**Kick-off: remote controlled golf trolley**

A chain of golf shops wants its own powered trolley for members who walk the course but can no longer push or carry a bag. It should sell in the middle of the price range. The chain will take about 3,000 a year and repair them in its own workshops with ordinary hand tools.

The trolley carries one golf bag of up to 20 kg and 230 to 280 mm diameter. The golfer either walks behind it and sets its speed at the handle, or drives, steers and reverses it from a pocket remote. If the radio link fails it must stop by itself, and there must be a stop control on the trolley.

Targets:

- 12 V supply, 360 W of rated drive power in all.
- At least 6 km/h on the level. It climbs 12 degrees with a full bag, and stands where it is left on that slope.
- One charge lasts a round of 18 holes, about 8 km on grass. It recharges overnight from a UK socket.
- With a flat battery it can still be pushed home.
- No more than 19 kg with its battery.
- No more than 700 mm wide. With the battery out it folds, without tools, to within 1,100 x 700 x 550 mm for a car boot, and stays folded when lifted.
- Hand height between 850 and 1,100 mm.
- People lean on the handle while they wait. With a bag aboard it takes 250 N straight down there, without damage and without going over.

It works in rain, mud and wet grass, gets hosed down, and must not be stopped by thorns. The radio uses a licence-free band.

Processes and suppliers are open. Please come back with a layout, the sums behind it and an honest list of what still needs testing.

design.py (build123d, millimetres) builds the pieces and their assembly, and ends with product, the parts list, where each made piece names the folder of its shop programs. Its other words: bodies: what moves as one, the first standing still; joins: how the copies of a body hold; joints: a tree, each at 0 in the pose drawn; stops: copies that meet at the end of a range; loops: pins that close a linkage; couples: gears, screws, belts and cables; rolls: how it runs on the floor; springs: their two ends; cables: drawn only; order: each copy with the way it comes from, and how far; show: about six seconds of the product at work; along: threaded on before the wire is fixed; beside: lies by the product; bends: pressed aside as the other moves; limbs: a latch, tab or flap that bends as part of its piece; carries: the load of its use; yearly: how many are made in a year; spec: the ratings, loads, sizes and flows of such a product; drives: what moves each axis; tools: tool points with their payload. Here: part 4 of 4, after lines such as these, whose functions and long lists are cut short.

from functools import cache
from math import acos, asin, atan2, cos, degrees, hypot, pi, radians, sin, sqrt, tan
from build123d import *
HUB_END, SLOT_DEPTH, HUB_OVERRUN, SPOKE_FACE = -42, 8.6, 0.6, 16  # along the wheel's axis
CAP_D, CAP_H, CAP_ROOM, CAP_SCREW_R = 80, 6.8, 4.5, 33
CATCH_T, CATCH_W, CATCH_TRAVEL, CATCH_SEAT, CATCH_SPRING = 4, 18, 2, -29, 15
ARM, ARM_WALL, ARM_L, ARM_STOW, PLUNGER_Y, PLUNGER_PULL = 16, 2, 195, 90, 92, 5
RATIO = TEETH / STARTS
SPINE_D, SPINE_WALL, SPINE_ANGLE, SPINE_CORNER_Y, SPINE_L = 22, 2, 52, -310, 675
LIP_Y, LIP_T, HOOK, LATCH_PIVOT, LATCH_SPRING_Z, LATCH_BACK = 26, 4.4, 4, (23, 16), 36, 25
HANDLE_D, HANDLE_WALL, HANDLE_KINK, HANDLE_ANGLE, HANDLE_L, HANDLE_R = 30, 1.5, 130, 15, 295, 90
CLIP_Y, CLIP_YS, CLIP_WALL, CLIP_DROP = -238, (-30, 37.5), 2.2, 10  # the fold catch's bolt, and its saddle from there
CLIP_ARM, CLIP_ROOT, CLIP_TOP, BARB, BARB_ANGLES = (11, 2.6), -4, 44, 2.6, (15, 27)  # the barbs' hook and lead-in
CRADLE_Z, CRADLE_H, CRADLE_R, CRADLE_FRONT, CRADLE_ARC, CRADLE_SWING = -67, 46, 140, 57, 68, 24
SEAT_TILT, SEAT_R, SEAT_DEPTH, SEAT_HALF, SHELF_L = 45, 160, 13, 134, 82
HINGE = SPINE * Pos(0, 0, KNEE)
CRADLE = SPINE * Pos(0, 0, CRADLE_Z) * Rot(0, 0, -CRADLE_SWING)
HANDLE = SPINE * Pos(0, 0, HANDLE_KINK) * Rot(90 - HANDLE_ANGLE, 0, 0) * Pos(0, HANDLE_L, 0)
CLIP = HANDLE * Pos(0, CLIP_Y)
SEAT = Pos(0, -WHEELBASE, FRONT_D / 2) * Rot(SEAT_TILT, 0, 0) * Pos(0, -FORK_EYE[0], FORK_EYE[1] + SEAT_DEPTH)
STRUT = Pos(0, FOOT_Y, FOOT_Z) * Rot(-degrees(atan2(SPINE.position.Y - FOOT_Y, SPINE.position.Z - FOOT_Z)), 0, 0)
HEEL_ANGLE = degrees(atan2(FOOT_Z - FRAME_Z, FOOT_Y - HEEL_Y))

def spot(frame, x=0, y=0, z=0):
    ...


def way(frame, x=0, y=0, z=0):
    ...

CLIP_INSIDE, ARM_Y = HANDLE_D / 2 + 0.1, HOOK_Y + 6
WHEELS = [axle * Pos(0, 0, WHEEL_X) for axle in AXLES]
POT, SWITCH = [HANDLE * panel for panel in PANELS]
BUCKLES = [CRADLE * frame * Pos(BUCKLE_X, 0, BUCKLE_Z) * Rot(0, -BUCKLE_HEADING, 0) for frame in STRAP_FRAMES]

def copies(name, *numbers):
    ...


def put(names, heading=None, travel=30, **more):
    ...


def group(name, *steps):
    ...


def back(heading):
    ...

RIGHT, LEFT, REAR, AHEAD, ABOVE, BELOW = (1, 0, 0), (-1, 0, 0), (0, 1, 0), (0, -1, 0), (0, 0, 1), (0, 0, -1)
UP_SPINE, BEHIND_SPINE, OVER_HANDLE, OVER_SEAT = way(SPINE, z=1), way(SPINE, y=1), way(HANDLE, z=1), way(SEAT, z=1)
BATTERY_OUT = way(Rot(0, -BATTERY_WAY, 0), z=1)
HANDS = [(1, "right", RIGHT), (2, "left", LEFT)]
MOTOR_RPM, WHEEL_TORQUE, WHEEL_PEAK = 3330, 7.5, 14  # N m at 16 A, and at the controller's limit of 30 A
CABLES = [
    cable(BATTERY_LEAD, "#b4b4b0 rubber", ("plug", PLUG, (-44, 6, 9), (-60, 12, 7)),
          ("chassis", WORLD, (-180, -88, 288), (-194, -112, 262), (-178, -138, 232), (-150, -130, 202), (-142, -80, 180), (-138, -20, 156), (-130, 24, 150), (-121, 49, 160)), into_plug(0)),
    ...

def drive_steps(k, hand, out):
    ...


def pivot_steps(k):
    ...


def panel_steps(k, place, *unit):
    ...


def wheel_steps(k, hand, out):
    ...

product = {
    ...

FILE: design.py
    "limbs": [{"name": "fold catch", "of": "Fold catch-1", "box": [[-HANDLE_D, CLIP_YS[1] + 1, CLIP_ROOT + 0.5], [HANDLE_D, ARM_Y + 5, CLIP_TOP + 1]],
               "at": spot(CLIP, 0, ARM_Y, CLIP_ROOT), "axis": LEFT, "range": [0, 8]}],
    "bends": [["Bag strap-2", "Tray-1"]],
    "springs": [
        *[{"copy": f"Catch spring-{k}", "from": [f"{hand} wheel", spot(WHEELS[k - 1], CATCH_SEAT, 0, SPOKE_FACE + CAP_ROOM / 2)],
           "to": [f"{hand} catch", spot(WHEELS[k - 1], CATCH_SEAT + CATCH_SPRING, 0, SPOKE_FACE + CAP_ROOM / 2)]} for k, hand, _ in HANDS],
        {"copy": "Latch spring-1", "from": ["upper frame", spot(HINGE, 0, SPINE_D / 2, LATCH_SPRING_Z)], "to": ["latch", spot(HINGE, 0, LATCH_BACK, LATCH_SPRING_Z)]},
    ],
    "drives": [{"joint": f"{hand} wheel", "by": [f"Motor stator-{k}", f"Motor rotor-{k}"], "rated": WHEEL_TORQUE, "peak": WHEEL_PEAK, "speed": round(6 * MOTOR_RPM / RATIO)} for k, hand, _ in HANDS],
    "tools": [{"on": "Lower cradle-1", "at": spot(SEAT, 0, 0, SHELF_L / 2), "payload_kg": 20}],
    "rolls": {"along": AHEAD, "wheels": [["right wheel", "Rear tyre-1"], ["left wheel", "Rear tyre-2"], ["front wheel", *copies("Front wheel half", 1, 2)]]},
    "beside": ["Charger-1", "Charger end-1", "Charger end-2", "Mains plug-1", "Charge plug-1"],
    # A 20 kg bag stands in the lower cradle and leans on the upper one.
    "carries": [{"on": ["Lower cradle-1"], "newtons": 200}, {"on": ["Upper cradle-1"], "newtons": 80, "way": BEHIND_SPINE}],
    # Battery rail: 12.8 V, 60 A at most behind the pack's protection board, by a 75 A plug, the grey 4 mm2 twin lead and an XT90 to the controller, which draws 55 A at most.
    # Each motor: 16 A on a hill and 30 A for 10 s, by a 30 A fuse, two 40 A reversing relays, a MOSFET half bridge and a 2.5 mm2 twin lead on an XT60.
    # The processor matches the motors' speeds by their back voltage. At rest the relays short them: that is the brake, so the trolley is parked across a steep slope.
    # Switched rail: 12 V, 0.1 A, up the four-core loom to the stop switch and back. When it opens, the processor brakes to rest within its current limit and drops the relays;
    # 2 s later a timer cuts the 12 V, 0.4 A rail of the relay coils, the gate drivers and the 5 V regulator, whatever the processor does.
    # A separate watchdog makes the same cut at once if the processor hangs.
    # Logic rails: 5 V in the controller, 3.3 V in the receiver, which reads the speed knob and the radio and sends its commands down the loom's fourth core.
    # The loom is drawn in from the controller's end once bolts and pins are set, with its crimps bare. Its housing clicks on and is plugged in before the lower shell goes on,
    # and the slack is fed back into the tube. It loops round the hinge bolt for the centre fold, and sags under the chassis for the lower one.
    # The handset runs on a CR2032 cell in a holder on its board. The other cables are the lower cradle's elastic cords and the charger's leads.
    "cables": CABLES,
    "order": [
        put(copies("Cross tube", 1, 2)), put("Axle plate-1", RIGHT), put("Axle plate-2", LEFT), put(["Right side tube", "Left side tube"], ABOVE),
        put("Stabiliser socket", BELOW), put("Weld nut", LEFT),
        put(copies("Cross tube plug", 1, 3), RIGHT, 12), put(copies("Cross tube plug", 2, 4), LEFT, 12), put("Socket plug", AHEAD, 12),
        put(copies("Tube end", 1, 2), AHEAD), put(copies("Tube end", 3, 4), (0, cos(radians(HEEL_ANGLE)), sin(radians(HEEL_ANGLE)))),
        *[step for hand in HANDS for step in drive_steps(*hand)],
        group("stabiliser", put("Stabiliser arm"), put("Stabiliser fork", REAR), group("tail wheel", put("Stabiliser wheel"), put("Stabiliser bush", RIGHT)),
              put("@tail wheel", REAR, 70), put("Stabiliser bolt", RIGHT, 45), put("Tail nut", LEFT, 15)),
        put("@stabiliser", REAR, 115), put(["Plunger body", "Plunger pin"], LEFT, 20),
        put(copies("Front post", 1, 2) + copies("Rear post", 1, 2), ABOVE, 90), put("Tray", ABOVE, 60),
        put(copies("Front tray bolt", 1, 2) + copies("Rear tray bolt", 1, 2), ABOVE, 125), put(copies("Tray nut", 1, 2, 3, 4), BELOW, 15),
        group("controller", put("Controller board"), put(copies("MOSFET", 1, 2, 3, 4), ABOVE, 5), put(["Supply socket", "Loom socket", *copies("Motor socket", 1, 2)], BELOW, 10),
              put(copies("Gap pad", 1, 2, 3, 4), ABOVE, 5), put("Controller lid", ABOVE), put(copies("Board screw", 1, 2, 3, 4), BELOW, 25), put("Light pipe", ABOVE, 25)),
        put("Lid gasket", ABOVE), put("@controller", ABOVE, 45), put(copies("Lid screw", 1, 2, 3, 4), ABOVE, 25),
        put(["Supply plug", "Motor plug-1"], LEFT, 15), put(["Loom plug", "Motor plug-2"], RIGHT, 15),
        group("front wheel", put("Front wheel half"), put("Front wheel half-2", LEFT), put(copies("Front wheel screw", 1, 2), RIGHT, 50), put(copies("Front wheel screw", 3, 4), LEFT, 50),
              put(["Front bearing outer-1", "Front bearing inner-1"], RIGHT, 20), put("Bearing spacer", LEFT, 70),
              put(["Front bearing outer-2", "Front bearing inner-2"], LEFT, 20), put("Fork spacer-1", RIGHT), put("Fork spacer-2", LEFT)),
        group("lower frame", put("Lower spine"), put("Nose bush", RIGHT), put("Fork", OVER_SEAT, 50), put("Tube grommet", BEHIND_SPINE, 10),
              put("Lower knuckle", UP_SPINE, 70), put("Spine bolt", LEFT, 45), put("Spine nut", RIGHT, 20), put("Knee grommet", back(BEHIND_SPINE), 40), put("Lower cradle", OVER_SEAT),
              put(copies("Cradle screw", 1, 2, 3, 4), OVER_SEAT, 35), put(copies("Cradle nut", 1, 2, 3, 4), back(OVER_SEAT), 15),
              put("@front wheel", BELOW, 120), put(copies("Cord clip", 1, 2), OVER_SEAT), put(copies("Cord stop", 1, 2), BELOW), put("Front axle bolt", RIGHT, 115), put("Front axle nut", LEFT, 25)),
        put("@lower frame", ABOVE, 60), *pivot_steps(1),
        group("cradle", put("Upper cradle"), put("Clamp screw", way(CRADLE, 1), 20), put("Clamp nut", way(CRADLE, -1), 12),
              put("Buckle socket", way(BUCKLES[0], 1), 12), put("Buckle tongue", way(BUCKLES[1], 1), 12),
              put("Bag strap-1", in_place="threaded"), put("Bag strap-2", in_place="threaded")),
        group("receiver", put("Receiver board"), put("Aerial", OVER_HANDLE, 5)),
        group("lower shell", put("Lower shell"), *panel_steps(1, POT, "Potentiometer", "Potentiometer shaft"), *panel_steps(2, SWITCH, "Stop switch", "Stop button"),
              put("Speed knob", way(POT, z=1), 20), put("@receiver", OVER_HANDLE, 55), put(copies("Board screw", 5, 6, 7, 8), OVER_HANDLE, 50)),
        group("upper shell", put("Upper shell"), put("Magnet", OVER_HANDLE, 15), put("Warning label", OVER_HANDLE, 15)),
        group("handle", put("Handle tube"), put("Cross bar", RIGHT, 190), put("Tube grommet-2", back(OVER_HANDLE), 10), put("Fold catch", OVER_HANDLE), put("Catch bolt", LEFT, 50), put("Catch nut", RIGHT, 20),
              put("@lower shell", back(OVER_HANDLE), 40), put("@upper shell", OVER_HANDLE, 40), put(copies("Shell screw", 1, 2, 3, 4), back(OVER_HANDLE), 70),
              put("Grip-1", RIGHT, 125), put("Grip-2", LEFT, 125)),

        group("upper frame", put("Upper spine"), put("Carry sleeve", back(UP_SPINE), 150), put("Stop pin", RIGHT, 35), put("Upper knuckle", back(UP_SPINE), 70), put("Spine bolt-2", LEFT, 45), put("Spine nut-2", RIGHT, 20),
              put("Knee grommet-2", back(BEHIND_SPINE), 40),
              put("@cradle", UP_SPINE, 170), put("Stop pin-2", RIGHT, 35), put("Strut bracket", UP_SPINE, 90), put("@handle", UP_SPINE, 65), put("Spine bolt-3", LEFT, 45), put("Spine nut-3", RIGHT, 20)),
        put("@upper frame", UP_SPINE), put("Hinge bolt", LEFT, 50), put("Hinge nut", RIGHT, 15),
        put("Latch spring", BEHIND_SPINE, 25), put("Latch", BEHIND_SPINE, 25), put("Latch pin", RIGHT, 40),
        *[step for k, hand, out in HANDS for step in (
            group(f"{hand} strut", put(copies("Strut", k)), put(copies("Strut end", 2 * k - 1), way(STRUT, z=-1)), put(copies("Strut end", 2 * k), way(STRUT, z=1))),
            put(f"@{hand} strut", REAR, 120), put(copies("Foot washer", k), REAR), put(copies("Pivot washer", 2 * k + 3), out, 10), put(copies("Foot bolt", k), out, 75),
            put(copies("Pivot washer", 2 * k + 4), back(out), 15), put(copies("Foot nut", k), back(out), 15))],
        *pivot_steps(2),
        *[step for hand in HANDS for step in wheel_steps(*hand)],
        group("battery strap", put("Battery strap"), put("Hook tape", AHEAD)),
        put("Battery", BATTERY_OUT), put("@battery strap", AHEAD, 75), put(["Battery plug", *copies("Plug contact", 1, 2)], ABOVE, 15),
        group("handset", put("Handset top"), put("Keypad", back(OVER_HANDLE), 15), put("Handset board", back(OVER_HANDLE), 15),
              group("handset base", put("Handset base"), put("Dock washer", back(OVER_HANDLE), 15)), put("@handset base", back(OVER_HANDLE), 15),
              put(copies("Handset screw", 1, 2), back(OVER_HANDLE), 20)),
        put("@handset", OVER_HANDLE, 15),
        put(["Charger", "Charger end-1", "Charger end-2", "Mains plug", "Charge plug"], ABOVE),
    ],
    "show": [
        {"move": {"cradle swing": CRADLE_SWING, "speed knob": 200}, "seconds": 0.7},
        {"move": {"roll": 600}, "seconds": 1.6},
        {"move": {"roll": 0, "speed knob": 0}, "seconds": 1.4},
        {"move": {"latch": 13, "plunger": PLUNGER_PULL}, "seconds": 0.5},
        {"move": {"centre fold": 110, "stabiliser": -ARM_STOW}, "seconds": 1.6},
        {"move": {"centre fold": 0, "stabiliser": 0}, "seconds": 1.4},
        {"move": {"latch": 0, "plunger": 0}, "seconds": 0.4},
    ],
    "spec": {"grams": 16800, "volts": 12, "watts": 360, "size": [None, 580, None],
             "loads": [{"on": "Cross bar-1", "newtons": 250, "way": BELOW, "at": spot(HANDLE)}]},
}
